Parents of children from three years up want a doll stroller that the child can push around the house and along the pavement, and that an adult can fold, hang on a hook or put in a car boot. Most toy strollers are either too bulky to store or collapse when a child leans on them. We need a light folding doll stroller with a cloth seat and two handles. A doll weighs 1.5 kg at most, but children load the seat with far more.

The maker builds small tubular-frame toys. It cannot flatten or close the ends of tubes. Its riveting is bench work, one rivet at a time, and needs a free straight path of 9 mm behind each rivet.

The toy must suit EN 71-1. For this product we read that as two independent locks against folding, at least one of which engages by itself on opening, and no finger-sized gap where tubes pass each other like scissors.

| Target | Limit |
|---|---|
| Yearly volume | 100,000 |
| Open length and width | at most 540 x 310 mm |
| Top of the handles above the floor | 480 to 600 mm |
| Folded, cloth tucked aside | within 720 x 140 x 120 mm |
| Mass | at most 1.1 kg |
| Load on the seat, without collapse | 9 kg |
| Pull on each handle, along it | 90 N |
| Locks | two, one self-engaging |
| Gap between tubes that scissor | under 5 mm |
| Effort to release the hand-worked lock | 10 to 50 N |
| Factory cost | at most €7 |

---

**What the folded size decides**

The seat load is 9 kg, or 88 N, so 44 N a side. The folded width of 140 mm is the harder limit. A frame that only folds flat keeps its two sides apart: with sides at 230 mm and wheels outside them it stays 273 mm wide. So the frame has to close sideways as well as lengthwise.

Each side is a loop of four tubes: handle, front leg, rear leg and seat tube. Open, the handle lies parallel to the front leg, 16.5 mm above its axis, on a slope of 42.5°. Pushed forward, it turns 179° about the knee and comes to lie along the leg. Two pairs of crossed tubes join the sides. In folding, the distance from the rear corner to the handle's upper lug grows from 302 to 373 mm. A cross tube with 380 mm between its rivets then leaves a width of only √(379.8² − 372.6²), about 74 mm. So one movement closes the frame both ways.

The bottom cross joins the front legs to the rear corners. It doesn't follow quite the same law: the two crosses differ by 4 mm over the fold. A slot with 5 mm of travel in each front lug takes that up.

**Tubes at €7**

Aluminium would save about 460 g of the tubes' 710 g (3.2 m at 0.154 g/mm and 0.62 m at 0.351 g/mm), but the mass limit doesn't need it and the price rules it out. I take S355 steel tube, 11 mm across, for every member, cut and drilled in jigs and powder coated. Its wall is 1.5 mm in the front legs and 0.6 mm elsewhere. An 8 mm tube would have half the section modulus, and a 4.3 mm rivet hole would take more than half its width.

The worst case for the front leg is a load at the seat's front edge. Each front foot then bears 44 × 260/345 = 33 N, 141 mm ahead of the seat rivet. That gives 33 × 141/90.5 = 51 MPa at the hole. The cloth also draws the sides inward: if it leaves the tubes at 30°, by 44/tan 30° = 76 N a side. With this side bending I estimate about 110 MPa in the leg, against a yield of 355, still to be tested. A 0.6 mm wall would see about 200 MPa, and 200 × 25/9 = 556 MPa under a child of 25 kg who sits in the seat, which would bend the leg for good. At the hole, 1.5 mm gives 1.8 times the section modulus, so 556/1.8 = 309 MPa.

The seat tubes fare worse under the same load, which pulls at their tips, 62 mm ahead of the front rivet. At its hole the section modulus is 46.8 mm³ upright and about 26 mm³ sideways. That gives 44 × 62/46.8 + 76 × 62/26, or about 240 MPa, and 240 × 25/9 = 667 MPa under that child.

The leg is bent 35° at the foot, on a 45 mm radius. Run on straight, it would put the front wheels 38 mm further forward. The crossing tubes must pass each other too. The two rear ones are alike, each bowed 5.9 mm, with a 0.8 mm washer between them. Of the bottom pair, one is straight and the other arches 13 mm over it.

**Joints that turn two ways**

At every cross end the tube turns about two axes at right angles. A small angle lug with two loose rivets does this. At each rear corner two lug cheeks stack between rear leg and seat tube, and the finger limit caps that gap at 5 mm. Cheeks of 2.1 mm with 0.1 mm of play give 4.4 mm, and a spacer holds the same gap at the front. The rivets there have 0.4 mm of end play before paint, which can open it to 4.8 mm; with cheeks of 2.3 mm it could reach 5.2 mm. So thin a lug needs PA6-GF30.

The knee and leg brackets are PP mouldings, 16 mm wide. A moulded socket needs draft, which would leave the leg loose at the mouth, so four undrafted crush ribs grip it. The grips use the same socket and one rivet. Under 90 N the rivet bears on two PP walls of 2.1 mm: 90/(2 × 2.1 × 4) = 5.4 MPa.

**Two locks**

Folding must narrow the frame, so holding its width holds it open. Two links of 115 mm span the feet of the rear cross. Pressed down, they pass 3° beyond straight and one lands on the other. That alone isn't a lock: past straight they gain only 0.08 mm, less than the 0.3 mm of play in one rivet hole. So the front link carries a tongue that snaps under a 1 mm ridge on the other. It leads in at 30° and lets go at 55°. The tongue tapers from 2.4 to 1.4 mm, and its link is acetal, which bears repeated flexing. The other link, with the lifting tab, is PA6-GF30. I estimate 23 N at the tab to release it, and 17 to 35 N over tolerances and friction.

The second lock has to work by itself. A sprung PP latch on each rear leg holds a fin about 10 mm under the knee bracket. If the links are knocked up, the knee lands on the fins after 14.6° of folding. In opening, the latches spring in 9° before the end. To fold, the adult lifts the tab, holds both latches back and pushes the handles forward. An acetal clip on the left handle then snaps over the front leg.

**Rolling and sitting**

Casters would cost money and parts, so the child steers by skidding. Each leg stands between two 75 mm wheels on one 5 mm axle rivet, which loads the leg from both sides. The wheels are hollow PP mouldings with six ribs, and turn directly on the rivet. The wheelbase is 345 mm, and the whole sitting surface lies between the axles.

The seat is die-cut polyester cloth with two pockets that slide over the seat tubes. Woven loops round the handles hold the back up, and rest above the upper lugs. Bindings cover the back's cut edges: woven tape at the sides, die-cut strips at the top and over the seam.

The tube ends can't be closed by forming, so 20 moulded plugs fill those that no socket covers, two of them slimmer to suit the front legs' thicker wall. Rivets and the M4 washer are bought. The axles are cold headed and the latch springs coiled, one of each hand.

**Getting the rivets in**

1. Press in the plugs, then rivet each side in a jig, leaving its rear corner open.
2. Rivet the bottom cross at its middle and fit its rear lugs.
3. Rivet the rear cross with its four lugs and the lock. These flange rivets come now because the tubes block the anvil later. Sew the seat.
4. Stand the sides over the bottom cross and rivet its front ends.
5. Slide in the rear cross and rivet the rear corners and upper lugs; these rivets go in from outside and are set from between the sides.
6. Pass the loops over the handles and the pockets over the seat tubes, with the frame half folded.
7. Fit grips, wheels and axles.

**Check against the brief**

- Volume: not shown. Moulds and jigs suit 100,000 a year, but 36 rivets and axles in each stroller, set one at a time, make 3.6 million settings. The time for each and the number of benches have to be worked out.
- Rivet access: the 9 mm path behind each rivet has still to be checked in the model at every step above, most of all between the sides.
- Open size: met, 483 x 273 mm.
- Handle height: met, 542 mm.
- Folded size: met as modelled, about 638 x 117 x 103 mm for the frame with the cloth tucked aside; to be worked out again with deeper knee brackets.
- Hanging on a hook: to be tried, once the place to hang it by is chosen.
- Mass: about 1.04 kg by estimate, without stiffer links and liners in the seat tubes; to be weighed with them.
- Seat load: to be tested. The leg has margin on paper. I expect some 80 N in the lock, and buckling near 230 N.
- Handle pull: to be tested; the stress at the rivet is low.
- Locks: met in layout, two kinds, the latches self-engaging.
- Scissor gap: open. On paper it is at most 4.4 + 0.4 = 4.8 mm at the seat tubes with the rivets' end play; the 0.2 mm left must cover the tolerances of tubes and rivet setting, which aren't fixed yet. It is less where the crosses meet. Where their ends turn beside the handles and legs, it needs working out too. Cheeks this thin weaken the lugs. The gap must be gauged on riveted sides, and the lugs put through the seat load test.
- Unlocking effort: to be tested.
- Cost: not costed; parts, riveting and sewing must be priced against the €7 before release. Steel tube, riveted joints, fixed wheels and shared parts serve it.

I accept only the last of these weak spots. A child of 25 kg who sits in the seat puts some 80 × 25/9 = 222 N into the lock, too near its buckling at 230 N. The lock needs stiffer links, which add mass; their section, and the room for it in the fold, have still to be worked out. The front legs' 309 MPa at that load is an estimate, to be tested with them. The seat tubes' 667 MPa is far over the yield, so that child could bend them for good. A 1.5 mm wall along both would add 475 × (0.351 − 0.154) = 94 g and bring the stroller to 1.13 kg, over the limit. They need a short steel liner at the front rivet instead, whose wall and length have still to be worked out. If nobody presses the links down, the frame can sink 14.6° onto its latches. The fins must stand closer under the knee brackets, as near as the latches can still spring in. That gains 9° at most, so a drop of some 14.6 − 9 = 5.6° stays, to be tested with the seat loaded and the links up. The folded handle stops 5.5 mm or more from the front leg and can pinch on the way, so folding is an adult's job. Deeper knee brackets must leave room for a finger there. They shift the pivots of the whole fold, so the fins have to be worked out with them. The grips' rivets lie 59 mm behind the rear axle, so leaning on the handles tips the stroller back. Doll strollers commonly do, and the child needs that lever to lift the front wheels over a kerb. Rear legs aimed back under the grips would no longer fold flat from these pivots. So the buyer must be asked whether the tipping may stay, and it is open until he answers. The wheel bore has 0.24 mm of clearance where it bears, but draft opens it to 0.44 mm at the outer mouth, so wheels will wobble a little.

The model that follows doesn't yet have the four changes to links, seat tubes, fins and knee brackets. Each one guards against a fall or a pinched finger, so all four hold up its release.

design.py (build123d, millimetres) builds the pieces and their assembly, and ends with product, the parts list, where each made piece names the folder of its shop programs. Its other words: bodies: what moves as one, the first standing still; joins: how the copies of a body hold; joints: a tree, each at 0 in the pose drawn; stops: copies that meet at the end of a range; loops: pins that close a linkage; followers: pushed along until they touch; rolls: how it runs on the floor; springs: their two ends; order: each copy with the way it comes from, and how far; show: about six seconds of the product at work; set: formed after fitting; along: threaded on before the wire is fixed; slings: cloth or cord fast to two bodies; bends: pressed aside as the other moves; limbs: a latch, tab or flap that bends as part of its piece; carries: the load of its use; yearly: how many are made in a year; spec: the ratings, loads, sizes and flows of such a product; turn: leaves its place by turning. Part 1 of 2:

FILE: design.py
"""Folding doll stroller, umbrella type. It faces +x; its right side is at -y."""

from math import acos, asin, atan2, cos, degrees, hypot, pi, radians, sin, sqrt, tan

from build123d import *


# Stock and fits
TUBE, TUBE_WALL, LEG_WALL = 11, 0.6, 1.5  # the front legs have the thicker wall
TUBE_R = TUBE / 2
RIVET, HOLE = 4, 4.3
AXLE, AXLE_HOLE, AXLE_HEAD = 5, 5.3, 9
TAIL_WALL = 0.6  # of a rivet's hollow end
STEEL = "structural steel S355"
END, AXLE_END = 6.5, 8  # from a tube's end to its first hole
GAP = 0.1  # between pieces on one rivet
DRAFT = 0.6
SHIM = 0.8  # ISO 7089 M4 washer
PLUG_HEAD, PLUG_DEEP, PLUG_WALL, PLUG_SKIRT, PLUG_BARB = 1.2, 4, 1.2, 9.5, 10.2
CRUSH_W, CRUSH = 1.2, 0.03  # ribs in a socket, and how far they stand into the bare tube
BORE, FORK, BRACKET = 11.3, 11.4, 16  # round a fixed tube, round a swinging one, and over the cheeks

# Side frame
SIDE = 115  # from the middle to each of the two parallel sides
SIDES = (-1, 1)
WHEEL_R = 37.5
KNEE = Vector(172, 248.5)  # forward, up
SLOPE = 42.5
OFFSET = 16.5  # of the front leg and of the rear leg's pivot under the handle tube
SADDLE_AT, CLIP_AT, UPPER_AT, GRIP_AT = 49, 221, 260, 321  # up the handle tube from the knee
LEG_TOP, SEAT_AT, LUG_AT, FOOT_AT = 28, 51, 202, 229  # along the front leg from the knee
FOOT_ANGLE, FOOT_R = 35, 45
LATCH_AT, CORNER_AT = 55, 161  # down the rear leg from its pivot
SEAT_SPAN, SEAT_NOSE = 169, 62  # seat tube between its rivets, and ahead of them
FOLD, CAUGHT = 179, 14.6  # of the handle about the knee: folded, and where the knee lands on a shut latch

# Lugs and crosses
LUG, CHEEK, LUG_R = 2.3, 2.1, 7  # thickness of flange and cheek, and radius
SPACER = 2 * (CHEEK + GAP)  # under 5 even with the seat rivet's play, so that no finger enters between seat tube and leg
SEAT_IN = TUBE + SPACER
CROSS_REACH, CORNER_REACH, FRONT_REACH = 13.5, 11, 8  # from a lug's pivot to its flange
CROSS_CHEEK = TUBE_R + GAP
BOTTOM_IN = 24  # rivets of the bottom cross, inside the side frame
SLIDE, SLOT = 4, 5  # the two crosses differ by so much in folding; a slot in the front lug takes it up
WASHER, WASHER_R = 2, 6.5
ARCH, ARCH_RAMP = TUBE + WASHER, (34, 100)
BOW, BOW_RAMP = (TUBE + SHIM) / 2, (45, 160)
RAMP_R = 100

# Rear lock
OVER = 1.5  # each link past straight
LINK_H, LINK_T, LINK_EYE, LINK_DEEP, LINK_WEB, STAND_OFF = 14, 4.4, 3, 7, 2.2, 2
LINK_GAP = STAND_OFF + LINK_T + LINK_EYE + 3 * GAP
LINK = SIDE / cos(radians(OVER))
LINK_NECK, RIB_PITCH, POCKET_PITCH = 13, 11, 25
STOP_AT, CATCH_AT, TAB_AT = 93, 99, 12  # beyond the middle rivet
STOP_W, STOP_H, TAB_W = 8, 3, 11
POST_W, POST_H, POST_WALL = STOP_W - 1, 6.3, 2  # it carries hook and catch, and is as deep as the link
CATCH_W, CATCH_ROOT_T, CATCH_T, CATCH_PLAY, RIDGE = 11, 2.4, 1.4, 0.2, 1
CATCH_FACE = -GAP - LINK_WEB - RIDGE - CATCH_PLAY
CATCH_TIP = [(-0.3, 0), (-1, RIDGE), (-2.1, RIDGE), (-3.8, 0), (-3.8, -CATCH_T), (0, -CATCH_T)]  # leads in at 30 degrees and lets go at 55
HOOK_FACE = Plane(Pos(LINK, 0) * Rot(0, 0, 2 * OVER) * Pos(CATCH_AT, LINK_H / 2))  # on the tab link's top edge, at the catch

# Grip
GRIP_H, GRIP_MOUTH, GRIP_DEEP, GRIP_RIM, GRIP_WEB = 14.6, 14.5, 22, 2.2, 2.5
THROAT_AT, RING_AT = 27.5, 17
HOOK = [(10, -61), (45, -67), (6, -47), (5.4, 213), (76, 52)]  # arcs, from the throat round the tip to the heel

# Brackets, latch, clip
KNEE_BACK, KNEE_FRONT, KNEE_TOP, KNEE_STOP = 31, 7, 7.5, 2.5
SADDLE_W, SLEEVE_R = 15, 7.5
LATCH_TOP, LATCH_HEEL, LATCH_SWING, PEG_R, PEG_H = 35, 3, 28, 4.2, 4
FIN, FIN_R, FIN_PIN, PEG = (30.5, -31), 3.5, (27.2, -24.2), (30.5, 9.9)
LATCH_IN, SPRING_ROOM, SPRING_WALL = 12, 4.1, 11  # the inner cheek steps out round the spring
WIRE, COIL_R, COIL_PITCH, COILS, HOOK_R, PRELOAD = 0.8, 3, 0.85, 3, 1.5, 25
SPRING_HOOK, SPRING_TIP = Vector(9, -TUBE_R - WIRE / 2, 1.5), Vector(15, WIRE / 2 - SPRING_WALL - 0.25)  # on the rear leg, and on the latch
CLIP_W, CLIP, JAW, BEAD_R, BEAD_AT, CLIP_MOUTH = 13, 14, 1.3, 1.1, 4, 9.7

# Wheel, from the middle of the leg outward
HUB_IN, RIM_IN, CROWN, TYRE_OUT, HUB_OUT, DOME_OUT = 5.8, 8.2, 9.7, 19, 18.5, 21.5
WHEEL_WALL, HUB_R, RIBS = 1.8, 5, 6
AXLE_GRIP = 2 * HUB_OUT + 0.8

# Seat
CLOTH, BINDING, SEAM = 0.5, 7, 10
TUCK = 1.5 * CLOTH  # radius of a fold that doubles the cloth
WING_TILT, BACK_R = 30, 18
BACK_TOP, BACK_UNDER, BACK_ANGLE = 246, 21.5, 16.5  # the back's top, up and under the handle tube, and its slant to it
EDGE_TOP, EDGE_ANGLE = 7.5, 3  # the wing's front edge, under the handle tube and slanting from it
HANGER_KINK, HANGER_UP, HANGER_W, HANGER_LAP, HANGER_TAIL = 5.5, 22, 10, 8, 35
SLEEVE_AT, SEAM_AT, POCKET = 10, -4, 45  # from the seat tube's front rivet; the front's return under the sleeves

# Grips of the semi-tubular rivets, set to a height that leaves the pivots free
RIVETS = {"Link rivet": 7, "Lug rivet": 14, "Bracket rivet": BRACKET, "Latch rivet": BRACKET / 2 + LATCH_IN, "Cross rivet": 23.3, "Brace rivet": 24.5, "Seat rivet": 26.8}


def polar(length, angle):
    return Vector(length * cos(radians(angle)), length * sin(radians(angle)))


def heading(a, b):
    return degrees(atan2(b.Y - a.Y, b.X - a.X))


def on_slope(along, above=0):
    return KNEE + polar(along, -SLOPE) + polar(above, 90 - SLOPE)


# Pivots of a side frame
LEG_PIVOT, UPPER = on_slope(-SADDLE_AT, -OFFSET), on_slope(-UPPER_AT)
SEAT_PIVOT, FRONT = on_slope(SEAT_AT, -OFFSET), on_slope(LUG_AT, -OFFSET)


def rear_angle(pivot):
    """The way the rear leg points from its pivot, where the seat tube holds it."""
    diagonal = (SEAT_PIVOT - pivot).length
    return heading(pivot, SEAT_PIVOT) - degrees(acos((CORNER_AT**2 + diagonal**2 - SEAT_SPAN**2) / (2 * CORNER_AT * diagonal)))


REAR_ANGLE = rear_angle(LEG_PIVOT)
CORNER, LATCH_PIVOT = (LEG_PIVOT + polar(d, REAR_ANGLE) for d in (CORNER_AT, LATCH_AT))
SEAT_ANGLE = heading(CORNER, SEAT_PIVOT)
REAR_LEG = (WHEEL_R - LEG_PIVOT.Y) / sin(radians(REAR_ANGLE))
FOOT = (on_slope(FOOT_AT, -OFFSET).Y - WHEEL_R) / sin(radians(SLOPE + FOOT_ANGLE))
REAR_AXLE = LEG_PIVOT + polar(REAR_LEG, REAR_ANGLE)
FRONT_AXLE = on_slope(FOOT_AT, -OFFSET) + polar(FOOT, -SLOPE - FOOT_ANGLE)

# The crosses: their planes lie beside the lugs' pivots
REAR_BEHIND = CROSS_REACH + LUG + LINK_GAP + TUBE_R
REAR_STEP = LINK_GAP - GAP
REAR_RUN = sqrt((UPPER - CORNER).length ** 2 - REAR_STEP**2)
REAR_LEAN = heading(CORNER, UPPER) - degrees(atan2(REAR_STEP, REAR_RUN))
REAR_CROSS, REAR_SPREAD = hypot(REAR_RUN, 2 * SIDE), degrees(atan2(REAR_RUN, 2 * SIDE))
BOTTOM_HALF = SIDE - BOTTOM_IN
BOTTOM_UNDER = CORNER_REACH + LUG + GAP + TUBE_R
BOTTOM_STEP = BOTTOM_UNDER + FRONT_REACH - GAP - TUBE_R
BOTTOM_RUN = sqrt((FRONT - CORNER).length ** 2 - BOTTOM_STEP**2) - SLIDE / 2
BOTTOM_LEAN = heading(CORNER, FRONT) + degrees(asin(BOTTOM_STEP / (FRONT - CORNER).length))
BOTTOM_CROSS, BOTTOM_SPREAD = hypot(BOTTOM_RUN, 2 * BOTTOM_HALF), degrees(atan2(2 * BOTTOM_HALF, BOTTOM_RUN))
CLIP_REACH = (OFFSET + CLIP_AT * sin(radians(FOLD))) / -cos(radians(FOLD))  # to the front leg, when folded

# The lock's swing, from the width that the rear cross leaves when folded
FOLDED_PIVOT, FOLDED_UPPER = (KNEE + (p - KNEE).rotate(Axis.Z, -FOLD) for p in (LEG_PIVOT, UPPER))
FOLDED_CORNER = FOLDED_PIVOT + polar(CORNER_AT, rear_angle(FOLDED_PIVOT))
FOLDED_WIDTH = sqrt(REAR_CROSS**2 + REAR_STEP**2 - (FOLDED_UPPER - FOLDED_CORNER).length ** 2)
LOCK_SWING = OVER + degrees(acos(FOLDED_WIDTH / (2 * LINK)))

# Faces of the seat, seen from the knee: x down the slope, y above it, z to the right
SEAT_WAY = polar(1, SEAT_ANGLE + SLOPE)
SEAT_FACE = Plane((SEAT_AT, -OFFSET), SEAT_WAY, polar(1, SEAT_ANGLE + SLOPE + 90)).offset(TUBE_R + CLOTH)
BACK_FACE = Plane((-BACK_TOP, -BACK_UNDER), polar(1, -BACK_ANGLE), polar(1, 90 - BACK_ANGLE))


def wing_edge(hand):
    """On the inner face of the right (1) or left (-1) wing: x runs down its front edge, y into the cloth."""
    kink = Pos(-BACK_TOP, -HANGER_KINK, hand * (SIDE - TUBE_R - CLOTH / 2)) * Rot(180 + hand * WING_TILT, 0, 0)
    return kink * Pos(0, EDGE_TOP - HANGER_KINK, hand * (2 * TUCK + 2.5 * CLOTH)) * Rot(0, 0, EDGE_ANGLE)


def wing_face(hand):
    """A wing's outer face, looking inward."""
    return Plane(wing_edge(hand) * Rot(90 - hand * 90, 0, 0)).offset(-CLOTH)


# Tubes: centre line, and holes as (x, y, diameter)
HANDLE_HOLES = [(-x, 0, HOLE) for x in (0, SADDLE_AT, UPPER_AT, GRIP_AT)]
HANDLE_LINE = [(-GRIP_AT - GRIP_DEEP, 0), (END, 0)]
FOOT_HOLE, FOOT_END = (Vector(FOOT_AT, 0) + polar(d, -FOOT_ANGLE) for d in (FOOT, FOOT + AXLE_END))
FRONT_LEG = [(-LEG_TOP, 0), (FOOT_AT, 0), (FOOT_END.X, FOOT_END.Y)], [(0, 0, HOLE), (SEAT_AT, 0, HOLE), (LUG_AT, 0, HOLE), (FOOT_HOLE.X, FOOT_HOLE.Y, AXLE_HOLE)]
REAR_TUBE = [(-END, 0), (REAR_LEG + AXLE_END, 0)], [(0, 0, HOLE), (LATCH_AT, 0, HOLE), (CORNER_AT, 0, HOLE), (REAR_LEG, 0, AXLE_HOLE)]
SEAT_TUBE = [(-SEAT_SPAN - END, 0), (SEAT_NOSE, 0)], [(-SEAT_SPAN, 0, HOLE), (0, 0, HOLE)]


def cross_line(span, rise=0, ramp=()):
    """Centre line of a cross tube about its middle rivet; it rises along the rivets."""
    half = [(span / 2 + END, 0), *((span / 2 - x, y) for x, y in zip(ramp, (0, rise)))]
    return [(-x, y) for x, y in half] + half[::-1]


def tube(line, radius, wall=TUBE_WALL):
    with BuildPart() as part:
        with BuildLine() as path:
            FilletPolyline(*line, radius=radius) if len(line) > 2 else Line(*line)
        with BuildSketch(Plane.YZ.offset(line[0][0])):
            Circle(TUBE_R)
            Circle(TUBE_R - wall, mode=Mode.SUBTRACT)
        sweep(path=path.wire())
    return part.part


def side_tube(line, holes, wall=TUBE_WALL):
    with BuildPart() as part:
        add(tube(line, FOOT_R, wall))
        for x, y, d in holes:
            with Locations((x, y)):
                Hole(d / 2)
    return part.part


def cross_tube(span, rise=0, ramp=()):
    with BuildPart() as part:
        add(tube(cross_line(span, rise, ramp), RAMP_R))
        with Locations(Plane.XZ), GridLocations(span / 2, 0, 3, 1):
            Hole(HOLE / 2)
    return part.part


def make_right_handle_tube():
    return side_tube(HANDLE_LINE, HANDLE_HOLES)


def make_left_handle_tube():
    return side_tube(HANDLE_LINE, [*HANDLE_HOLES, (-CLIP_AT, 0, HOLE)])


def make_front_leg():
    return side_tube(*FRONT_LEG, LEG_WALL)


def make_rear_leg():
    return side_tube(*REAR_TUBE)


def make_seat_tube():
    return side_tube(*SEAT_TUBE)


def make_rear_cross_tube():
    return cross_tube(REAR_CROSS, BOW, BOW_RAMP)


def make_straight_cross_tube():
    return cross_tube(BOTTOM_CROSS)


def make_arched_cross_tube():
    return cross_tube(BOTTOM_CROSS, ARCH, ARCH_RAMP)


def socket(x, y=0):
    """Room for a tube, from its floor at x toward +x."""
    with BuildPart() as part:
        with BuildSketch(Plane.YZ.offset(x)), Locations((y, 0)):
            Circle(BORE / 2)
        extrude(amount=70, taper=-DRAFT)
    return part.part


def ribbed_socket(x, mouth, y=0):
    """The same, less four ribs with a lead-in, which the tube crushes as it is pressed in."""
    with BuildPart() as ribs:
        with BuildSketch(Plane.YZ.offset(x)), Locations((y, 0)):
            with PolarLocations(TUBE_R, 4, 45):
                Rectangle(2, CRUSH_W)
            Circle(TUBE_R - CRUSH, mode=Mode.SUBTRACT)
        extrude(amount=mouth - x)
        with BuildSketch(Plane.YZ.offset(mouth - 3)), Locations((y, 0)):
            Circle(TUBE_R - 0.1)
        extrude(amount=3, taper=-20, mode=Mode.SUBTRACT)
    return socket(x, y) - ribs.part


def fork(x0, x1, y, way):
    """Room between two cheeks from x0 to x1, with its floor at y, open toward +y or -y."""
    with BuildPart() as part:
        with BuildSketch(Plane((x0, y, 0), (1, 0, 0), (0, way, 0))):
            Rectangle(x1 - x0, FORK, align=(Align.MIN, Align.CENTER))
        extrude(amount=50, taper=-DRAFT)
    return part.part


def sleeve_fork(x0, x1, y, way):
    """The same, with a floor that follows the sleeve round a tube at y."""
    with BuildPart() as part:
        add(fork(x0, x1, y, way))
        with Locations((x0, y)):
            Cylinder(SLEEVE_R, 120, rotation=(0, 90, 0), mode=Mode.SUBTRACT)
    return part.part


def collar():
    """The ring that stands round a rivet's head."""
    with BuildPart() as part:
        with BuildSketch(Plane.XY.offset(BRACKET / 2)):
            Circle(5.3)
            Circle(4.3, mode=Mode.SUBTRACT)
        extrude(amount=0.6)
    return part.part


def grip_socket():
    return ribbed_socket(-GRIP_DEEP, GRIP_MOUTH)


def make_grip():
    with BuildSketch() as hook:
        with BuildLine():
            shank = Line((GRIP_MOUTH, GRIP_H / 2), (-THROAT_AT, GRIP_H / 2))
            arc = shank
            for radius, angle in HOOK:
                arc = JernArc(arc @ 1, arc % 1, radius, angle)
            heel = JernArc(arc @ 1, arc % 1, (arc @ 1).Y + GRIP_H / 2, 90)
            Polyline(heel @ 1, (GRIP_MOUTH, -GRIP_H / 2), shank @ 0)
        make_face()
    with BuildSketch() as web:
        add(hook.sketch)
        offset(amount=-GRIP_RIM - 0.2)
        with Locations((-GRIP_DEEP - 3, 0)):
            Rectangle(50, 2 * GRIP_H, align=(Align.MIN, Align.CENTER), mode=Mode.SUBTRACT)
    with BuildPart() as part:
        extrude(hook.sketch, BRACKET / 2, taper=1)
        top = part.faces().sort_by(Axis.Z)[-1].edges()
        fillet(top.sort_by(Axis.X)[:-1], 1.8)
        extrude(Pos(0, 0, BRACKET / 2) * web.sketch, (GRIP_WEB - BRACKET) / 2, taper=1, mode=Mode.SUBTRACT)
        fillet(part.faces().filter_by(Plane.XY).sort_by(Axis.Z)[1].edges(), 0.7)
        with Locations((0, 0), (-RING_AT, 0)):
            add(collar())
        mirror(about=Plane.XY)
        add(grip_socket(), mode=Mode.SUBTRACT)
        Hole(HOLE / 2)
    return part.part


def knee_socket():
    return ribbed_socket(-LEG_TOP - 0.5, KNEE_FRONT, -OFFSET)


def knee_fork():
    """The handle's channel; a cradle in the end wall stops the knee at straight."""
    with BuildPart() as part:
        add([sleeve_fork(KNEE_STOP - KNEE_BACK, KNEE_FRONT + 1, -OFFSET, 1), fork(-KNEE_BACK - 1, -LEG_TOP, 0, 1)])
        with BuildSketch(Plane.YZ.offset(-KNEE_BACK - 1)):
            Circle(FORK / 2)
        extrude(amount=KNEE_STOP + 1)
    return part.part


def make_knee_bracket():
    with BuildPart() as part:
        with BuildSketch() as outline, Locations((KNEE_FRONT, KNEE_TOP)):
            Rectangle(KNEE_BACK + KNEE_FRONT, KNEE_TOP + OFFSET + BRACKET / 2, align=Align.MAX)
            fillet(outline.vertices().group_by(Axis.X)[-1], 3)
            fillet(outline.vertices().group_by(Axis.X)[0], 1.2)
        extrude(amount=BRACKET / 2, taper=1)
        fillet(part.faces().sort_by(Axis.Z)[-1].edges(), 0.6)
        with Locations((0, 0), (0, -OFFSET)):
            add(collar())
        mirror(about=Plane.XY)
        add([knee_socket(), knee_fork()], mode=Mode.SUBTRACT)
        with Locations((0, 0), (0, -OFFSET)):
            Hole(HOLE / 2)
    return part.part


def saddle_socket():
    return socket(-SADDLE_W / 2 - 1)


def saddle_fork():
    return sleeve_fork(-SADDLE_W / 2 - 1, SADDLE_W / 2 + 1, 0, -1)


def make_leg_bracket():
    with BuildPart() as part:
        with BuildSketch():
            with Locations((0, -OFFSET)):
                Circle(SADDLE_W / 2)
                Rectangle(SADDLE_W, OFFSET + BRACKET / 2, align=(Align.CENTER, Align.MIN))
        extrude(amount=BRACKET / 2, taper=1)
        fillet(part.faces().sort_by(Axis.Z)[-1].edges().sort_by(Axis.Y)[-1], 4)
        with Locations((0, -OFFSET)):
            add(collar())
        mirror(about=Plane.XY)
        add([saddle_socket(), saddle_fork()], mode=Mode.SUBTRACT)
        with Locations((0, 0), (0, -OFFSET)):
            Hole(HOLE / 2)
    return part.part


def latch_room():
    """Room for the rear leg to swing between the back and the wall under the fin, and for the spring beside it."""
    back, lean = TUBE_R + GAP, radians(LATCH_SWING)
    with BuildPart() as part:
        for x in (0, LATCH_TOP + 20):
            wall, half = back / cos(lean) + x * tan(lean), BORE / 2 + x * tan(radians(0.5))
            with BuildSketch(Plane.YZ.offset(x)) as section, Locations((back, 0)):
                Rectangle(back + wall, 2 * half, align=(Align.MAX, Align.CENTER))
                fillet(section.vertices().group_by(Axis.X)[0], 3)
        loft()
        with BuildSketch(Plane.YZ.offset(-TUBE_R - 1)), Locations((back, BORE / 2)):
            Rectangle(back + SPRING_WALL, BORE + SPRING_ROOM, align=Align.MAX)
        extrude(amount=LATCH_TOP + 20 + TUBE_R + 1, taper=-0.5)
    return part.part


def latch_hollows():
    """They core out the peg and the fin's tip from the inner side."""
    with BuildPart() as part:
        for centre, radius, top in ((PEG, PEG_R / 2, BRACKET / 2 + PEG_H - 2), (FIN_PIN, 1.4, BORE / 2)):
            with BuildSketch(Plane.XY.offset(top)), Locations(centre):
                Circle(radius)
            extrude(amount=-top - LATCH_IN - 1, taper=-DRAFT)
    return part.part


def make_right_latch():
    """A closed wedge round the rear leg. Its spring keeps the fin under the knee bracket, whose load presses its back on the leg."""
    with BuildSketch() as outline:
        Polygon((-TUBE_R, TUBE_R), (-TUBE_R, -1), FIN, (LATCH_TOP, BRACKET / 2), (4 * LATCH_HEEL, BRACKET / 2), (LATCH_HEEL, TUBE_R + 1.2), (LATCH_HEEL, TUBE_R), align=None)
        fillet(outline.vertices().sort_by(Axis.Y)[0], FIN_R)
        fillet(outline.vertices().group_by(Axis.X)[0], 4)
        with Locations(PEG):
            Circle(PEG_R)
    with BuildPart() as part:
        extrude(outline.sketch, LATCH_IN, taper=1)
        mirror(about=Plane.XY)
        split(bisect_by=Plane.XY.offset(BRACKET / 2), keep=Keep.BOTTOM)
        with BuildSketch(Plane.XY.offset(-BRACKET / 2)), Locations((0, -SPRING_WALL - 2.2)):
            Rectangle(3 * LATCH_TOP, LATCH_TOP, align=(Align.CENTER, Align.MAX))
        extrude(amount=-LATCH_IN, taper=-1, mode=Mode.SUBTRACT)
        with BuildSketch(), Locations(PEG):
            Circle(PEG_R - 0.3)
        extrude(amount=BRACKET / 2 + PEG_H, taper=1)
        fillet(part.faces().sort_by(Axis.Z)[-1].edges(), 0.8)
        add([latch_hollows(), latch_room()], mode=Mode.SUBTRACT)
        Hole(HOLE / 2)
    return part.part


def make_left_latch():
    return mirror(make_right_latch(), Plane.XY)


def touch(point, way):
    """The angle on the spring's coil at which a straight leg toward this point leaves it."""
    return heading(Vector(), point) + way * degrees(acos(COIL_R / hypot(point.X, point.Y)))


COIL_FROM, COIL_TOP = touch(SPRING_HOOK, 1), -BORE / 2 - WIRE / 2

COIL_ANGLE = (touch(SPRING_TIP, -1) - COIL_FROM) % 360 + 360 * COILS
COIL_START = polar(COIL_R, COIL_FROM) + (0, 0, COIL_TOP)
COIL_END = polar(COIL_R, COIL_FROM + COIL_ANGLE) + (0, 0, COIL_TOP - COIL_PITCH * COIL_ANGLE / 360)
HOOK_CORNER, LEG_END = Vector(SPRING_HOOK.X, SPRING_HOOK.Y, COIL_TOP), SPRING_TIP + (0, 0, COIL_END.Z)


def make_right_latch_spring():
    """A torsion spring on the latch's rivet: its hook lies across the rear leg, its straight leg on the latch's wall."""
    coil = Helix(COIL_PITCH, COIL_TOP - COIL_END.Z, COIL_R, lefthand=True)
    with BuildPart() as part:
        with BuildLine():
            FilletPolyline(SPRING_HOOK, HOOK_CORNER, COIL_START, radius=HOOK_R)
            add(Pos(0, 0, COIL_END.Z) * Rot(0, 0, COIL_FROM + COIL_ANGLE) * coil)
            Line(COIL_END, LEG_END)
        with BuildSketch(Plane(SPRING_HOOK)):
            Circle(WIRE / 2)
        sweep()
    return part.part


def make_left_latch_spring():
    return mirror(make_right_latch_spring(), Plane.XY)

def make_fold_clip():
    """Its jaws snap over the front leg when the frame is folded."""
    with BuildPart() as part:
        with BuildSketch():
            Circle(CLIP / 2)
            Rectangle(BORE + 2 * JAW, CLIP_REACH + BEAD_AT, align=(Align.CENTER, Align.MIN))
            with Locations((0, CLIP_REACH - TUBE_R - GAP)):  # the leg's seat
                Rectangle(BORE, 2 * TUBE, align=(Align.CENTER, Align.MIN), mode=Mode.SUBTRACT)
            with Locations((0, CLIP_REACH + BEAD_AT)), GridLocations(CLIP_MOUTH + 2 * BEAD_R, 0, 2, 1):
                Circle(BEAD_R)
        extrude(amount=CLIP_W / 2, taper=DRAFT)
        with BuildSketch():
            Circle(BORE / 2)
            with Locations((0, CLIP / 2)):
                Rectangle(BORE, CLIP_REACH - TUBE_R - CLIP / 2 - JAW - GAP, align=(Align.CENTER, Align.MIN))
        extrude(amount=CLIP_W / 2, taper=-DRAFT, mode=Mode.SUBTRACT)
        mirror(about=Plane.XY)
        with Locations(Plane.YZ):
            Hole(HOLE / 2)
    return part.part


def lug(reach, depth, slot=0):
    """An angle: the cheek lies under z = 0 and turns about z; the flange stands at x = reach, with its hole at z = depth."""
    lean = tan(radians(DRAFT))
    with BuildPart() as part:
        with BuildSketch(Plane.XY.offset(-CHEEK)):
            Circle(LUG_R)
            Rectangle(reach + LUG, 2 * LUG_R, align=(Align.MIN, Align.CENTER))
        extrude(amount=CHEEK)
        with BuildSketch(Plane.YZ.offset(reach)) as flange:
            Polygon((-LUG_R, 0), (LUG_R, 0), (LUG_R - 0.4, depth + LUG_R), (0.4 - LUG_R, depth + LUG_R), align=None)
            fillet(flange.vertices().group_by(Axis.Y)[-1], 3.5 if slot else 6)
        extrude(amount=LUG)
        with BuildSketch(Plane.XZ):  # draft on the inner face
            Polygon((reach, 0), (reach + lean * 30, 30), (reach, 30), align=None)
        extrude(amount=LUG_R, both=True, mode=Mode.SUBTRACT)
        with BuildSketch(Plane.XZ):  # fillet at the flange's root
            with Locations((reach - 1, 0)):
                Rectangle(1.5, 1, align=Align.MIN)
            with Locations((reach - 1, 1)):
                Circle(1, mode=Mode.SUBTRACT)
        extrude(amount=LUG_R - 0.5, both=True)
        Hole(HOLE / 2)
        with BuildSketch(Plane.YZ.offset(reach)), Locations((0, depth)):
            SlotCenterToCenter(slot, HOLE) if slot else Circle(HOLE / 2)
        extrude(amount=LUG, mode=Mode.SUBTRACT)
    return part.part


CORNER_CHEEK, FRONT_CHEEK = CROSS_CHEEK + 2 * CHEEK + GAP, TUBE_R + GAP + CHEEK  # inner faces, inside the side frame


def make_cross_lug():
    return lug(CROSS_REACH, CROSS_CHEEK)


def make_corner_lug():
    return lug(CORNER_REACH, BOTTOM_IN - CORNER_CHEEK)


def make_front_lug():
    return lug(FRONT_REACH, BOTTOM_IN - FRONT_CHEEK, SLOT)


def make_stop_link():
    """The front link of the lock. Just past straight its hook lands on the other link, and its catch snaps under the ridge."""
    length = LINK + STOP_AT - 2
    with BuildPart() as part:
        with BuildSketch():
            Circle(LINK_H / 2 - 1)
            Rectangle(LINK_NECK + 1, LINK_H - 2, align=(Align.MIN, Align.CENTER))
        extrude(amount=LINK_EYE, taper=1)
        with BuildSketch():
            Circle(LINK_H / 2 - 1)
        extrude(amount=-LINK_T - STAND_OFF - GAP, taper=1)
        with BuildSketch(), Locations((LINK_NECK, 0)):
            RectangleRounded(length - LINK_NECK + 2, LINK_H, 2, align=(Align.MIN, Align.CENTER))
        extrude(amount=LINK_DEEP, taper=1)
        with BuildSketch(Plane.XY.offset(LINK_WEB)):  # pockets between slanted ribs
            with Locations((LINK_NECK + 2, 0)):
                Rectangle(length - LINK_NECK - 2, LINK_H - 4, align=(Align.MIN, Align.CENTER))
            for k in (*range(-8, 0), *range(1, 8)):
                with Locations((LINK + k * RIB_PITCH, 0)):
                    Rectangle(1.4, 2 * LINK_H, rotation=35 * (-1) ** k, mode=Mode.SUBTRACT)
        extrude(amount=LINK_DEEP, taper=-1, mode=Mode.SUBTRACT)
        root = (STOP_AT - STOP_W - CATCH_AT, 0)
        with BuildSketch(HOOK_FACE), Locations(root):
            Rectangle(CATCH_W / 2 - root[0], STOP_H, align=Align.MIN)
        extrude(amount=CATCH_FACE - CATCH_ROOT_T, taper=DRAFT)
        with BuildSketch(HOOK_FACE), Locations(root):
            Rectangle(CATCH_W / 2 - root[0], STOP_H, align=Align.MIN)
            Rectangle(POST_W, POST_H, align=(Align.MIN, Align.MAX))
        extrude(amount=LINK_DEEP, taper=1)
        with BuildSketch(HOOK_FACE.offset(LINK_WEB)), Locations((root[0] + POST_WALL, 0)):  # the post's pocket
            Rectangle(POST_W - 2 * POST_WALL, POST_H - POST_WALL, align=(Align.MIN, Align.MAX))
        extrude(amount=LINK_DEEP, taper=-1, mode=Mode.SUBTRACT)
        with BuildSketch(Plane(HOOK_FACE.from_local_coords((0, -LINK_H, CATCH_FACE)), HOOK_FACE.y_dir, HOOK_FACE.x_dir)) as catch:  # tapered, with a round root
            Polygon((LINK_H, -CATCH_ROOT_T), (LINK_H + 1, -CATCH_ROOT_T), (LINK_H + 1, 1.1), (LINK_H, 1.1), (LINK_H, 0), *CATCH_TIP, align=None)
            fillet(catch.vertices().sort_by_distance((LINK_H, 0))[0], 1)
        extrude(amount=CATCH_W / 2 - GAP, both=True)
        with Locations((0, 0), (LINK, 0)):
            Hole(HOLE / 2)
    return part.part


def make_tab_link():
    """The rear link of the lock, with the tab by which it is lifted."""
    with BuildPart() as part:
        with BuildSketch():
            Circle(LINK_H / 2 - 1)
            Rectangle(12, LINK_H - 2, align=(Align.MAX, Align.CENTER))
            with Locations((-10, 0)):
                RectangleRounded(LINK + TAB_AT + TAB_W / 2 - 8, LINK_H, 2, align=(Align.MAX, Align.CENTER))
        extrude(amount=-LINK_T, taper=1)
        for deep in (LINK_EYE + GAP, -LINK_T - STAND_OFF):
            with BuildSketch():
                Circle(LINK_H / 2 - 1.3)
            extrude(amount=deep, taper=1)
        with BuildSketch(Plane.XY.offset(-LINK_WEB)):  # pockets
            with Locations((-LINK / 2 - 3, 0)), GridLocations(POCKET_PITCH, 0, 4, 1):
                RectangleRounded(POCKET_PITCH - 1.5, LINK_H - 4, 1)
            with Locations((CATCH_AT - LINK, 0)):  # the catch's way
                Rectangle(CATCH_W + 7, 2 * LINK_H)
        extrude(amount=-LINK_T, taper=-1, mode=Mode.SUBTRACT)
        with BuildSketch(Plane.XY.offset(-LINK_WEB)), Locations((CATCH_AT - LINK, GAP - LINK_H / 2)):  # its ridge
            Rectangle(CATCH_W + 2, 1.2, align=(Align.CENTER, Align.MIN))
        extrude(amount=-RIDGE)
        with BuildSketch(), Locations((-LINK - TAB_AT, LINK_H / 2 - 0.3)):
            Rectangle(TAB_W, 2.4, align=(Align.CENTER, Align.MAX))
        extrude(amount=-LINK_T - 7, taper=1)
        with Locations((0, 0), (-LINK, 0)):
            Hole(HOLE / 2)
    return part.part


def wheel_hollow():
    with BuildPart() as part:
        with BuildSketch(Plane.XZ):
            with BuildLine():
                wall = Polyline((HUB_R + 2, HUB_OUT + 0.9), (HUB_R + 1.8, HUB_OUT - WHEEL_WALL), (HUB_R, HUB_OUT - WHEEL_WALL), (HUB_R - 0.2, HUB_IN - 1), (WHEEL_R - WHEEL_WALL, HUB_IN - 1), (WHEEL_R - WHEEL_WALL - 0.3, TYRE_OUT - 6.5))
                tyre = RadiusArc(wall @ 1, (30.5, TYRE_OUT - WHEEL_WALL), -4.8)
                groove = Polyline(tyre @ 1, (27.5, TYRE_OUT - 2.8), (25.5, TYRE_OUT - 4.5), (24, TYRE_OUT - 4.3))
                RadiusArc(groove @ 1, wall @ 0, -60)
            make_face()
        revolve()
        with BuildSketch(Plane.XY.offset(CROWN)), PolarLocations(WHEEL_R / 2 + 1, RIBS):
            Rectangle(WHEEL_R, 1)
        extrude(amount=DOME_OUT - CROWN, taper=-DRAFT, mode=Mode.SUBTRACT)
    return part.part


def make_wheel():
    bore = AXLE / 2 + 0.12
    with BuildPart() as part:
        with BuildSketch(Plane.XZ):
            with BuildLine():
                hub = Polyline((HUB_R + 0.4, DOME_OUT), (HUB_R + 0.2, HUB_OUT), (bore + 0.1, HUB_OUT), (bore, CROWN), (bore + 0.03, HUB_IN), (HUB_R + 1, HUB_IN), (HUB_R + 1, RIM_IN), (WHEEL_R - 1, RIM_IN))
                edge = RadiusArc(hub @ 1, (WHEEL_R, CROWN), -2)
                tread = Line(edge @ 1, (WHEEL_R - 0.2, TYRE_OUT - 6.5))
                shoulder = RadiusArc(tread @ 1, (30.8, TYRE_OUT), -6.6)
                flank = RadiusArc(shoulder @ 1, (28, TYRE_OUT - 0.9), -6.6)
                ring = RadiusArc(flank @ 1, (25.3, TYRE_OUT - 2.5), -2.2)
                groove = Line(ring @ 1, (24.5, TYRE_OUT - 2.5))
                RadiusArc(groove @ 1, hub @ 0, -60)
            make_face()
        revolve()
        add(wheel_hollow(), mode=Mode.SUBTRACT)
    return part.part


def plug_hollow(slim=0):
    with BuildPart() as part:
        with BuildSketch(Plane.XY.offset(-0.4)):
            Circle(PLUG_SKIRT / 2 - PLUG_WALL - slim)
        extrude(amount=-PLUG_DEEP, taper=-1)
    return part.part


def make_plug(slim=0):
    """It goes in any way round and stops short of the rivet. Two barbs on its thin skirt spring into the bore; the flush head gives no hold to pull by."""
    r, barb, neck = PLUG_SKIRT / 2 - slim, PLUG_BARB / 2 - slim, TUBE_R - TUBE_WALL - slim + 0.03
    barbs = [p for z in (-1.2, -2.6) for p in ((r, z), (barb, z), (barb, z - 0.4), (r, z - 1.2))]
    with BuildPart() as part:
        with BuildSketch(Plane.XZ):
            with BuildLine():
                core = Polyline((TUBE_R, 0.3), (TUBE_R, 0), (neck, 0), (neck, -0.8), *barbs, (r - 0.1, -PLUG_DEEP), (0, -PLUG_DEEP), (0, PLUG_HEAD), (3.5, PLUG_HEAD))
                TangentArc(core @ 1, core @ 0, tangent=(1, 0))
            make_face()
        revolve()
        with BuildSketch(Plane.XY.offset(PLUG_HEAD)):
            RegularPolygon(1.3, 3, rotation=60)
            with PolarLocations(1.5, 3):
                Rectangle(3, 1)
        extrude(amount=-0.5, mode=Mode.SUBTRACT)
        add(plug_hollow(slim), mode=Mode.SUBTRACT)
    return part.part


def make_leg_plug():
    """The same for the front leg's narrower bore."""
    return make_plug(LEG_WALL - TUBE_WALL)


def ring(outside, height, taper=0):
    with BuildPart() as part:
        with BuildSketch():
            Circle(outside / 2)
        extrude(amount=height, taper=taper)
        Hole(HOLE / 2)
    return part.part


def make_spacer():
    return ring(TUBE, SPACER, 1)


def make_cross_washer():
    return ring(2 * WASHER_R, WASHER)


def make_washer():
    return ring(9, SHIM)


def make_rivet(grip, d=RIVET, head=8):
    """Semi-tubular rivet as set: a domed head on z = 0, the tail rolled over at z = -grip."""
    r = d / 2
    with BuildPart() as part:
        with BuildSketch(Plane.XZ):
            with BuildLine():
                shank = Polyline((head / 2, 0.3), (head / 2, 0), (r, 0), (r, -grip), (r + 1.2, -grip))
                roll = SagittaArc(shank @ 1, (r - TAIL_WALL, -grip), 0.85)
                hollow = Polyline(roll @ 1, (r - TAIL_WALL, 1 - grip), (0, 1.5 - grip), (0, r))
                TangentArc(hollow @ 1, shank @ 0, tangent=(1, 0))
            make_face()
        revolve()
    return part.part


def make_axle():
    return make_rivet(AXLE_GRIP, AXLE, AXLE_HEAD)


def strip(plane, start, way, moves, length):
    """Cloth along a folded line: moves are straights, and folds as (radius, angle)."""
    with BuildPart() as part:
        with BuildSketch(plane):
            with BuildLine():
                last = PolarLine(start, moves[0], way)
                for move in moves[1:]:
                    last = JernArc(last @ 1, last % 1, *move) if isinstance(move, tuple) else Line(last @ 1, last @ 1 + (last % 1) * move)
            trace(line_width=CLOTH)
        extrude(amount=length, dir=plane.z_dir)
    return part.part


def trough(inset, length, radius):
    """The room within the back and its wings, inset from their outer faces."""
    with BuildPart() as part:
        with BuildSketch(BACK_FACE.offset(inset)):
            Rectangle(length, 3 * SIDE, align=(Align.MIN, Align.CENTER))
        extrude(amount=SIDE)
        for hand in SIDES:
            split(bisect_by=wing_face(hand).offset(inset))
        fillet(part.edges().group_by(Axis(BACK_FACE.origin, BACK_FACE.z_dir))[0].sort_by(Axis.Z)[::3], radius - inset)
    return part.part


def wrap(inset, length, radius=BACK_R):
    """A layer of cloth round the back."""
    with BuildPart() as part:
        add(trough(inset, length, radius))
        add(trough(inset + CLOTH, length + 1, radius), mode=Mode.SUBTRACT)
        for plane in (SEAT_FACE.offset(CLOTH), *(Plane(wing_edge(hand) * Rot(-90, 0, 0)) for hand in SIDES)):
            split(bisect_by=plane)
    return part.part


def make_back_panel():
    return wrap(0, 300)


def make_top_binding():
    """Tape folded over the back's top edge; both its halves run on round the corners."""
    half = wing_face(1).intersect(BACK_FACE).intersect(Plane(BACK_FACE.origin, z_dir=BACK_FACE.x_dir)).Z - 0.7 * BACK_R
    with BuildPart() as part:
        add([wrap(-CLOTH, BINDING), wrap(2 * CLOTH, BINDING)])
        # the fold is slit where the edge curves
        add(strip(Plane(BACK_FACE.origin, BACK_FACE.x_dir, (0, 0, 1)).offset(-half), (1, -CLOTH / 2), 180, [2, (TUCK, -180), 2], 2 * half))
    return part.part


def make_side_binding():
    run = (Axis(wing_edge(1) * Rot(0, 90, 0)).intersect(SEAT_FACE) - wing_edge(1).position).length
    return strip(Plane.YZ.offset(BINDING + 5), (BINDING, -TUCK), 180, [BINDING, (TUCK, -180), BINDING], round(run) - 2 * BINDING)


def make_seam_binding():
    """Tape over the seam between seat and back, in one length round the corners."""
    return split(wrap(-2 * CLOTH, 300, 1), SEAT_FACE.offset(SEAM + 1), Keep.BOTTOM)


def make_seat_panel():
    """Its rear edges are turned up round the back and its sides sewn into sleeves; its front goes round the tubes' tips and shuts the sleeves into pockets."""
    half, edge = SIDE - SEAT_IN, 2 + CLOTH / 2
    faces = [Plane(SEAT_FACE.location.inverse() * p.location) for p in (wing_face(1), BACK_FACE, wing_face(-1))]
    walls = [Plane.YZ.offset(SEAM_AT), *(p.offset(CLOTH + GAP) for p in faces), Plane.YZ.offset(SEAM_AT)]
    corners = [a.intersect(b).intersect(Plane.XY) for a, b in zip(walls, walls[1:])]
    notches = [BINDING + 5, 1.5, 1.5, BINDING + 5]  # for the side bindings, and where the seam turns
    with BuildPart() as part:
        with BuildSketch():
            Polygon((SLEEVE_AT, half), (SEAT_NOSE, half), (SEAT_NOSE, -half), (SLEEVE_AT, -half), *((c.X, c.Y) for c in corners), align=None)
        extrude(amount=CLOTH, dir=(0, 0, -1))
        for face, a, b, first, last in zip(faces, corners, corners[1:], notches, notches[1:]):
            way, angle = (b - a).normalized(), degrees(acos(face.z_dir.Z))
            out = Vector(-way.Y, way.X)
            foot = Axis(a + way * first, out).intersect(face)
            start = (-3 - CLOTH * tan(radians(angle / 2)), -CLOTH / 2)
            add(strip(Plane(foot, out, way), start, 0, [3, (TUCK, angle), SEAM], (b - a).length - first - last))
        sleeve = strip(Plane.YZ.offset(SLEEVE_AT), (half - 3, -CLOTH / 2), 0, [3, (TUBE_R + CLOTH / 2, -220), 14.5, (1, 40), 6], SEAT_NOSE - SLEEVE_AT)
        add([sleeve, sleeve.mirror(Plane.XZ)])
        add(strip(Plane.XZ.offset(-half), (SEAT_NOSE - 3, -CLOTH / 2), 0, [3, (edge, -90), 1], 2 * half))
        drop = TUBE + 2 * CLOTH + GAP - 2 * edge
        add(strip(Plane.XZ.offset(-half - TUBE_R), (SEAT_NOSE + edge, -edge - CLOTH / 2), -90, [drop, (edge, -90), POCKET, (TUCK, 180), BINDING], 2 * half + TUBE))
    return part.part


def tape_turn():
    """The fold by which a tape turns through a right angle; its axis is z, at 45 degrees to the tape."""
    lead, span = 2 * pi * TUCK, HANGER_W * sqrt(2)
    with BuildPart() as part:
        with BuildSketch(Plane.XZ), Locations((TUCK, 0)):
            Rectangle(CLOTH, span + lead, align=(Align.CENTER, Align.MIN))
        revolve(revolution_arc=180)
        with BuildLine():
            Helix(lead, 0.6 * lead, TUCK, center=(0, 0, span / 2))
        with BuildSketch(Plane.XZ), Locations((TUCK, 0)):
            Rectangle(2 * CLOTH, span, align=(Align.CENTER, Align.MIN))
        sweep(is_frenet=True, mode=Mode.INTERSECT)
    return part.part


def make_right_hanger():
    """A straight tape, sewn into a loop round the handle tube above the upper lug; its tail is sewn to the wing."""
    r = TUBE_R + CLOTH / 2
    tail = Plane(Pos(-HANGER_UP, -HANGER_KINK, -r) * Rot(180 + WING_TILT, 0, 0))
    turn = tail * Plane((0, 2, TUCK), (0, 0, -1), (1, 1, 0)).location * tape_turn()
    start, setback = Vector(-HANGER_KINK, -r) - polar(1.5, WING_TILT), 2 * tan(radians(WING_TILT / 2))
    loop = [1.5 - setback, (2, -WING_TILT), HANGER_KINK - setback, (r, 270), r - 1.2, (1, WING_TILT - 90), HANGER_LAP]
    with BuildPart() as part:
        add(strip(Plane.YZ.offset(-HANGER_UP), start, WING_TILT, loop, HANGER_W))
        with BuildSketch(tail):
            Polygon((0, 1), (HANGER_W, 1), (HANGER_W, HANGER_W + 2), (0, 2), align=None)
        extrude(amount=CLOTH / 2, both=True)
        add(turn)
        extrude(turn.faces().filter_by(GeomType.PLANE).sort_by(Axis.X)[-1], 2 * HANGER_TAIL, dir=(1, 0, 0))
        split(bisect_by=Plane.YZ.offset(HANGER_TAIL), keep=Keep.BOTTOM)
    return part.part


def make_left_hanger():
    return mirror(make_right_hanger(), Plane.XY)


def frame(point, angle=0, y=0, way=-1):
    """A place in the side view: x along the angle, z across the stroller toward -y (way -1) or +y."""
    return Pos(point.X, y, point.Y) * Rot(90, 0, 0) * Rot(0, 0, angle) * Rot(90 + 90 * way, 0, 0)


def both(point, angle=0, out=0, way=0):
    """That place on the right and on the left side frame, so far outside it; z outward (way 1) or inward (-1)."""
    return [frame(point, angle, s * (SIDE + out), s * way or -1) for s in SIDES]


SLOPE_FRAME = frame(KNEE, -SLOPE)
REAR_FRAME = frame(CORNER + polar(REAR_BEHIND, REAR_LEAN + 90), REAR_LEAN - 90) * Rot(0, 90, 0)  # x to the left, y up, z forward
BOTTOM_FRAME = frame(CORNER + polar(BOTTOM_UNDER, BOTTOM_LEAN - 90), BOTTOM_LEAN) * Rot(-90, 0, 0)  # x forward, y to the left, z up
REAR_MIDDLE, BOTTOM_MIDDLE = REAR_FRAME * Pos(0, REAR_RUN / 2), BOTTOM_FRAME * Pos(BOTTOM_RUN / 2, 0)
REAR_TUBES = [REAR_MIDDLE * Rot(0, 0, -s * REAR_SPREAD) * Rot(s * 90, 0, 0) for s in SIDES]
STRAIGHT, ARCHED = (BOTTOM_MIDDLE * Rot(0, 0, s * BOTTOM_SPREAD) * Rot(90, 0, 0) for s in SIDES)
LINK_LEVEL = TUBE_R + STAND_OFF + LINK_T + GAP
STOP_LINK = REAR_FRAME * Pos(-SIDE, 0, LINK_LEVEL + GAP) * Rot(0, 0, -OVER)
LATCHES = both(LATCH_PIVOT, REAR_ANGLE + 180)
SEAT_TUBES, REAR_LEGS = both(SEAT_PIVOT, SEAT_ANGLE, -SEAT_IN), both(LEG_PIVOT, REAR_ANGLE)
HANDLES, FRONT_LEGS = both(KNEE, -SLOPE), both(on_slope(0, -OFFSET), -SLOPE)
LOCK_MIDDLE = REAR_FRAME * Pos(0, -SIDE * tan(radians(OVER)), LINK_LEVEL)


def tube_ends(place, line, which=(0, -1)):
    """Places on the first and last end of a tube's centre line, with z pointing out of the tube."""
    return [place * Plane(line[i], z_dir=Vector(line[i]) - Vector(line[1 + 3 * i])).location for i in which]

OPEN_ENDS = {  # all that no socket covers
    **{f"Seat tube-{n}": tube_ends(p, SEAT_TUBE[0]) for n, p in enumerate(SEAT_TUBES, 1)},
    **{f"Rear leg-{n}": tube_ends(p, REAR_TUBE[0]) for n, p in enumerate(REAR_LEGS, 1)},
    **{f"Front leg-{n}": tube_ends(p, FRONT_LEG[0], [-1]) for n, p in enumerate(FRONT_LEGS, 1)},
    **{f"{hand} handle tube-1": tube_ends(p, HANDLE_LINE, [-1]) for hand, p in zip(("Right", "Left"), HANDLES)},
    **{f"Rear cross tube-{n}": tube_ends(p, cross_line(REAR_CROSS)) for n, p in enumerate(REAR_TUBES, 1)},
    "Straight cross tube-1": tube_ends(STRAIGHT, cross_line(BOTTOM_CROSS)),
    "Arched cross tube-1": tube_ends(ARCHED, cross_line(BOTTOM_CROSS)),
}
PLUGS, LEG_PLUGS = ([(name, place) for name, places in OPEN_ENDS.items() if name.startswith("Front leg") == leg for place in places] for leg in (False, True))
PLUG_OWNERS = {f"{piece}-{n}": name for piece, ends in (("Plug", PLUGS), ("Leg plug", LEG_PLUGS)) for n, (name, _) in enumerate(ends, 1)}

if __name__ == "__main__":
    right_handle, left_handle = HANDLES
    right_latch, left_latch = LATCHES
    right_hanger, left_hanger = both(UPPER, -SLOPE)
    front_leg, rear_leg, seat_tube, rear_cross_tube = make_front_leg(), make_rear_leg(), make_seat_tube(), make_rear_cross_tube()
    grip, knee_bracket, leg_bracket, wheel, axle = make_grip(), make_knee_bracket(), make_leg_bracket(), make_wheel(), make_axle()
    cross_lug, corner_lug, front_lug, side_binding = make_cross_lug(), make_corner_lug(), make_front_lug(), make_side_binding()
    plug, leg_plug, spacer = make_plug(), make_leg_plug(), make_spacer()
    link_rivet, lug_rivet, bracket_rivet, latch_rivet, cross_rivet, brace_rivet, seat_rivet = map(make_rivet, RIVETS.values())
    bracket_rivets = [on_slope(0, -OFFSET), KNEE, on_slope(-SADDLE_AT), LEG_PIVOT, on_slope(-GRIP_AT)]

    upside_down = Rot(180, 0, 0)
    assembly = Compound(children=[
        *[p * front_leg for p in FRONT_LEGS],  # Front leg
        *[p * knee_bracket for p in HANDLES],  # Knee bracket
        right_handle * make_right_handle_tube(),  # Right handle tube-1
        left_handle * make_left_handle_tube(),  # Left handle tube-1
        *[p * leg_bracket for p in both(on_slope(-SADDLE_AT), -SLOPE)],  # Leg bracket
        *[p * grip for p in both(on_slope(-GRIP_AT), -SLOPE)],  # Grip
        frame(on_slope(-CLIP_AT), -SLOPE, SIDE) * Rot(0, 90, 0) * make_fold_clip(),  # Fold clip-1
        *[p * rear_leg for p in REAR_LEGS],  # Rear leg
        right_latch * make_right_latch(),  # Right latch-1
        left_latch * make_left_latch(),  # Left latch-1
        right_latch * make_right_latch_spring(),  # Right latch spring-1
        left_latch * make_left_latch_spring(),  # Left latch spring-1
        *[p * seat_tube for p in SEAT_TUBES],  # Seat tube
        *[p * spacer for p in both(SEAT_PIVOT, 0, -TUBE_R, -1)],  # Spacer
        *[p * cross_lug for p in both(CORNER, REAR_LEAN + 90, -CROSS_CHEEK, 1) + both(UPPER, REAR_LEAN + 90, CROSS_CHEEK, -1)],  # Cross lug
        *[p * corner_lug for p in both(CORNER, BOTTOM_LEAN - 90, -CORNER_CHEEK, -1)],  # Corner lug
        *[p * front_lug for p in both(FRONT, BOTTOM_LEAN + 90, -FRONT_CHEEK, -1)],  # Front lug
        *[p * rear_cross_tube for p in REAR_TUBES],  # Rear cross tube
        STRAIGHT * make_straight_cross_tube(),  # Straight cross tube-1
        ARCHED * make_arched_cross_tube(),  # Arched cross tube-1
        BOTTOM_MIDDLE * Pos(0, 0, TUBE_R) * make_cross_washer(),  # Cross washer-1
        STOP_LINK * make_stop_link(),  # Stop link-1
        REAR_FRAME * Pos(SIDE, 0, LINK_LEVEL) * Rot(0, 0, OVER) * make_tab_link(),  # Tab link-1
        *[p * plug for _, p in PLUGS],  # Plug
        *[p * leg_plug for _, p in LEG_PLUGS],  # Leg plug
        *[p * wheel for at in (FRONT_AXLE, REAR_AXLE) for way in (1, -1) for p in both(at, 0, 0, way)],  # Wheel
        *[p * axle for at in (FRONT_AXLE, REAR_AXLE) for p in both(at, 0, AXLE_GRIP / 2, 1)],  # Axle
        REAR_MIDDLE * Pos(0, 0, -SHIM / 2) * make_washer(),  # Washer-1
        *[p * bracket_rivet for at in bracket_rivets for p in both(at, 0, BRACKET / 2, 1)],  # Bracket rivet
        *[p * latch_rivet for p in both(LATCH_PIVOT, 0, BRACKET / 2, 1)],  # Latch rivet
        *[p * seat_rivet for at in (SEAT_PIVOT, CORNER) for p in both(at, 0, TUBE_R, 1)],  # Seat rivet
        *[p * lug_rivet for p in both(FRONT, 0, TUBE_R, 1)],  # Lug rivet
        *[BOTTOM_FRAME * Pos(BOTTOM_RUN, s * BOTTOM_HALF, TUBE_R + GAP + LUG) * lug_rivet for s in SIDES],  # Lug rivet
        *[BOTTOM_FRAME * Pos(0, s * BOTTOM_HALF, -TUBE_R) * upside_down * lug_rivet for s in SIDES],  # Lug rivet
        *[REAR_FRAME * Pos(s * SIDE, REAR_RUN, -TUBE_R) * upside_down * lug_rivet for s in SIDES],  # Lug rivet
        frame(on_slope(-CLIP_AT), 0, SIDE + CLIP / 2, 1) * lug_rivet,  # Lug rivet-9
        *[p * lug_rivet for p in both(UPPER, 0, CROSS_CHEEK + CHEEK, 1)],  # Lug rivet
        *[REAR_FRAME * Pos(s * SIDE, 0, -TUBE_R) * upside_down * cross_rivet for s in SIDES],  # Cross rivet
        BOTTOM_MIDDLE * Pos(0, 0, ARCH + TUBE_R) * brace_rivet,  # Brace rivet-1
        REAR_MIDDLE * Pos(0, 0, BOW + TUBE_R) * cross_rivet,  # Cross rivet-3
        LOCK_MIDDLE * Pos(0, 0, -LINK_T) * upside_down * link_rivet,  # Link rivet-1
        SLOPE_FRAME * SEAT_FACE.location * make_seat_panel(),  # Seat panel-1
        SLOPE_FRAME * make_back_panel(),  # Back panel-1
        SLOPE_FRAME * make_top_binding(),  # Top binding-1
        SLOPE_FRAME * make_seam_binding(),  # Seam binding-1
        *[SLOPE_FRAME * wing_edge(-s) * side_binding for s in SIDES],  # Side binding
        right_hanger * make_right_hanger(),  # Right hanger-1
        left_hanger * make_left_hanger(),  # Left hanger-1
    ])


def at(point, y=0):
    return [point.X, y, point.Y]


def where(place):
    return list(place.position)


def along(place, way=(0, 0, 1)):
    return list((place * Pos(way)).position - place.position)


def hinge(name, on, moves, point, axis=(0, 1, 0), **more):
    return {"name": name, "type": "hinge", "on": on, "moves": moves, "at": point, "axis": list(axis), **more}


def pin(a, b, point, axis=(0, 1, 0), **more):
    return {"between": [a, b], "at": point, "axis": list(axis), **more}


def copies(name, *numbers):
    return [f"{name}-{n}" for n in numbers]


def put(names, way, travel=40):
    return {"put": names, "from": list(way), "travel": travel}


FORWARD, UP = along(REAR_FRAME), along(BOTTOM_FRAME)
DOWN_SLOPE, OFF_SLOPE, DOWN_BACK, SEAT_FORWARD = (Vector(at(polar(1, a))) for a in (-SLOPE, 90 - SLOPE, -SLOPE - BACK_ANGLE, SEAT_ANGLE))
HANDS = [("right", 1, -1), ("left", 2, 1)]
WHEELS = [(f"{hand} {end} {place} wheel", f"{hand} {end}", f"Wheel-{n + 4 * i + 2 * k}", at(centre, s * (SIDE + way * TYRE_OUT / 2)))
          for hand, n, s in HANDS for i, (end, centre) in enumerate((("front", FRONT_AXLE), ("rear", REAR_AXLE))) for k, (place, way) in enumerate((("outer", 1), ("inner", -1)))]
CATCH_ROOT = Vector(LINK + CATCH_AT, LINK_H / 2 + (CATCH_AT - CATCH_W) * tan(radians(2 * OVER)) - 1, CATCH_FACE - CATCH_ROOT_T / 2)
CLOTHS = ["Seat panel-1", "Back panel-1", "Top binding-1", "Seam binding-1"]


def plugged(name):
    """A tube and its plugs."""
    return [name, *(plug for plug, owner in PLUG_OWNERS.items() if owner == name)]


def side_bodies(hand, n):
    name = hand.title()
    return {
        f"{hand} front": [*plugged(f"Front leg-{n}"), f"Knee bracket-{n}", f"Spacer-{n}", f"Axle-{n}", f"Seat rivet-{n}", f"Lug rivet-{n}", *copies("Bracket rivet", n, n + 2)],
        f"{hand} handle": [*plugged(f"{name} handle tube-1"), f"Leg bracket-{n}", f"Grip-{n}", f"{name} hanger-1", f"Side binding-{n}", f"Lug rivet-{n + 9}", *copies("Bracket rivet", n + 4, n + 6, n + 8)] + ["Fold clip-1", "Lug rivet-9"] * (hand == "left"),
        f"{hand} rear": [*plugged(f"Rear leg-{n}"), f"Axle-{n + 2}", f"Seat rivet-{n + 2}", f"Latch rivet-{n}", f"{name} latch spring-1"],
        f"{hand} seat": plugged(f"Seat tube-{n}") + CLOTHS * (hand == "right"),  # the cloth hangs from both sides
        f"{hand} latch": [f"{name} latch-1"],
        f"{hand} lower lug": [f"Cross lug-{n}", f"Cross rivet-{n}"],
        f"{hand} upper lug": [f"Cross lug-{n + 2}", f"Lug rivet-{n + 6}"],
        f"{hand} corner lug": [f"Corner lug-{n}", f"Lug rivet-{n + 4}"],
        f"{hand} front lug": [f"Front lug-{n}"],
    }
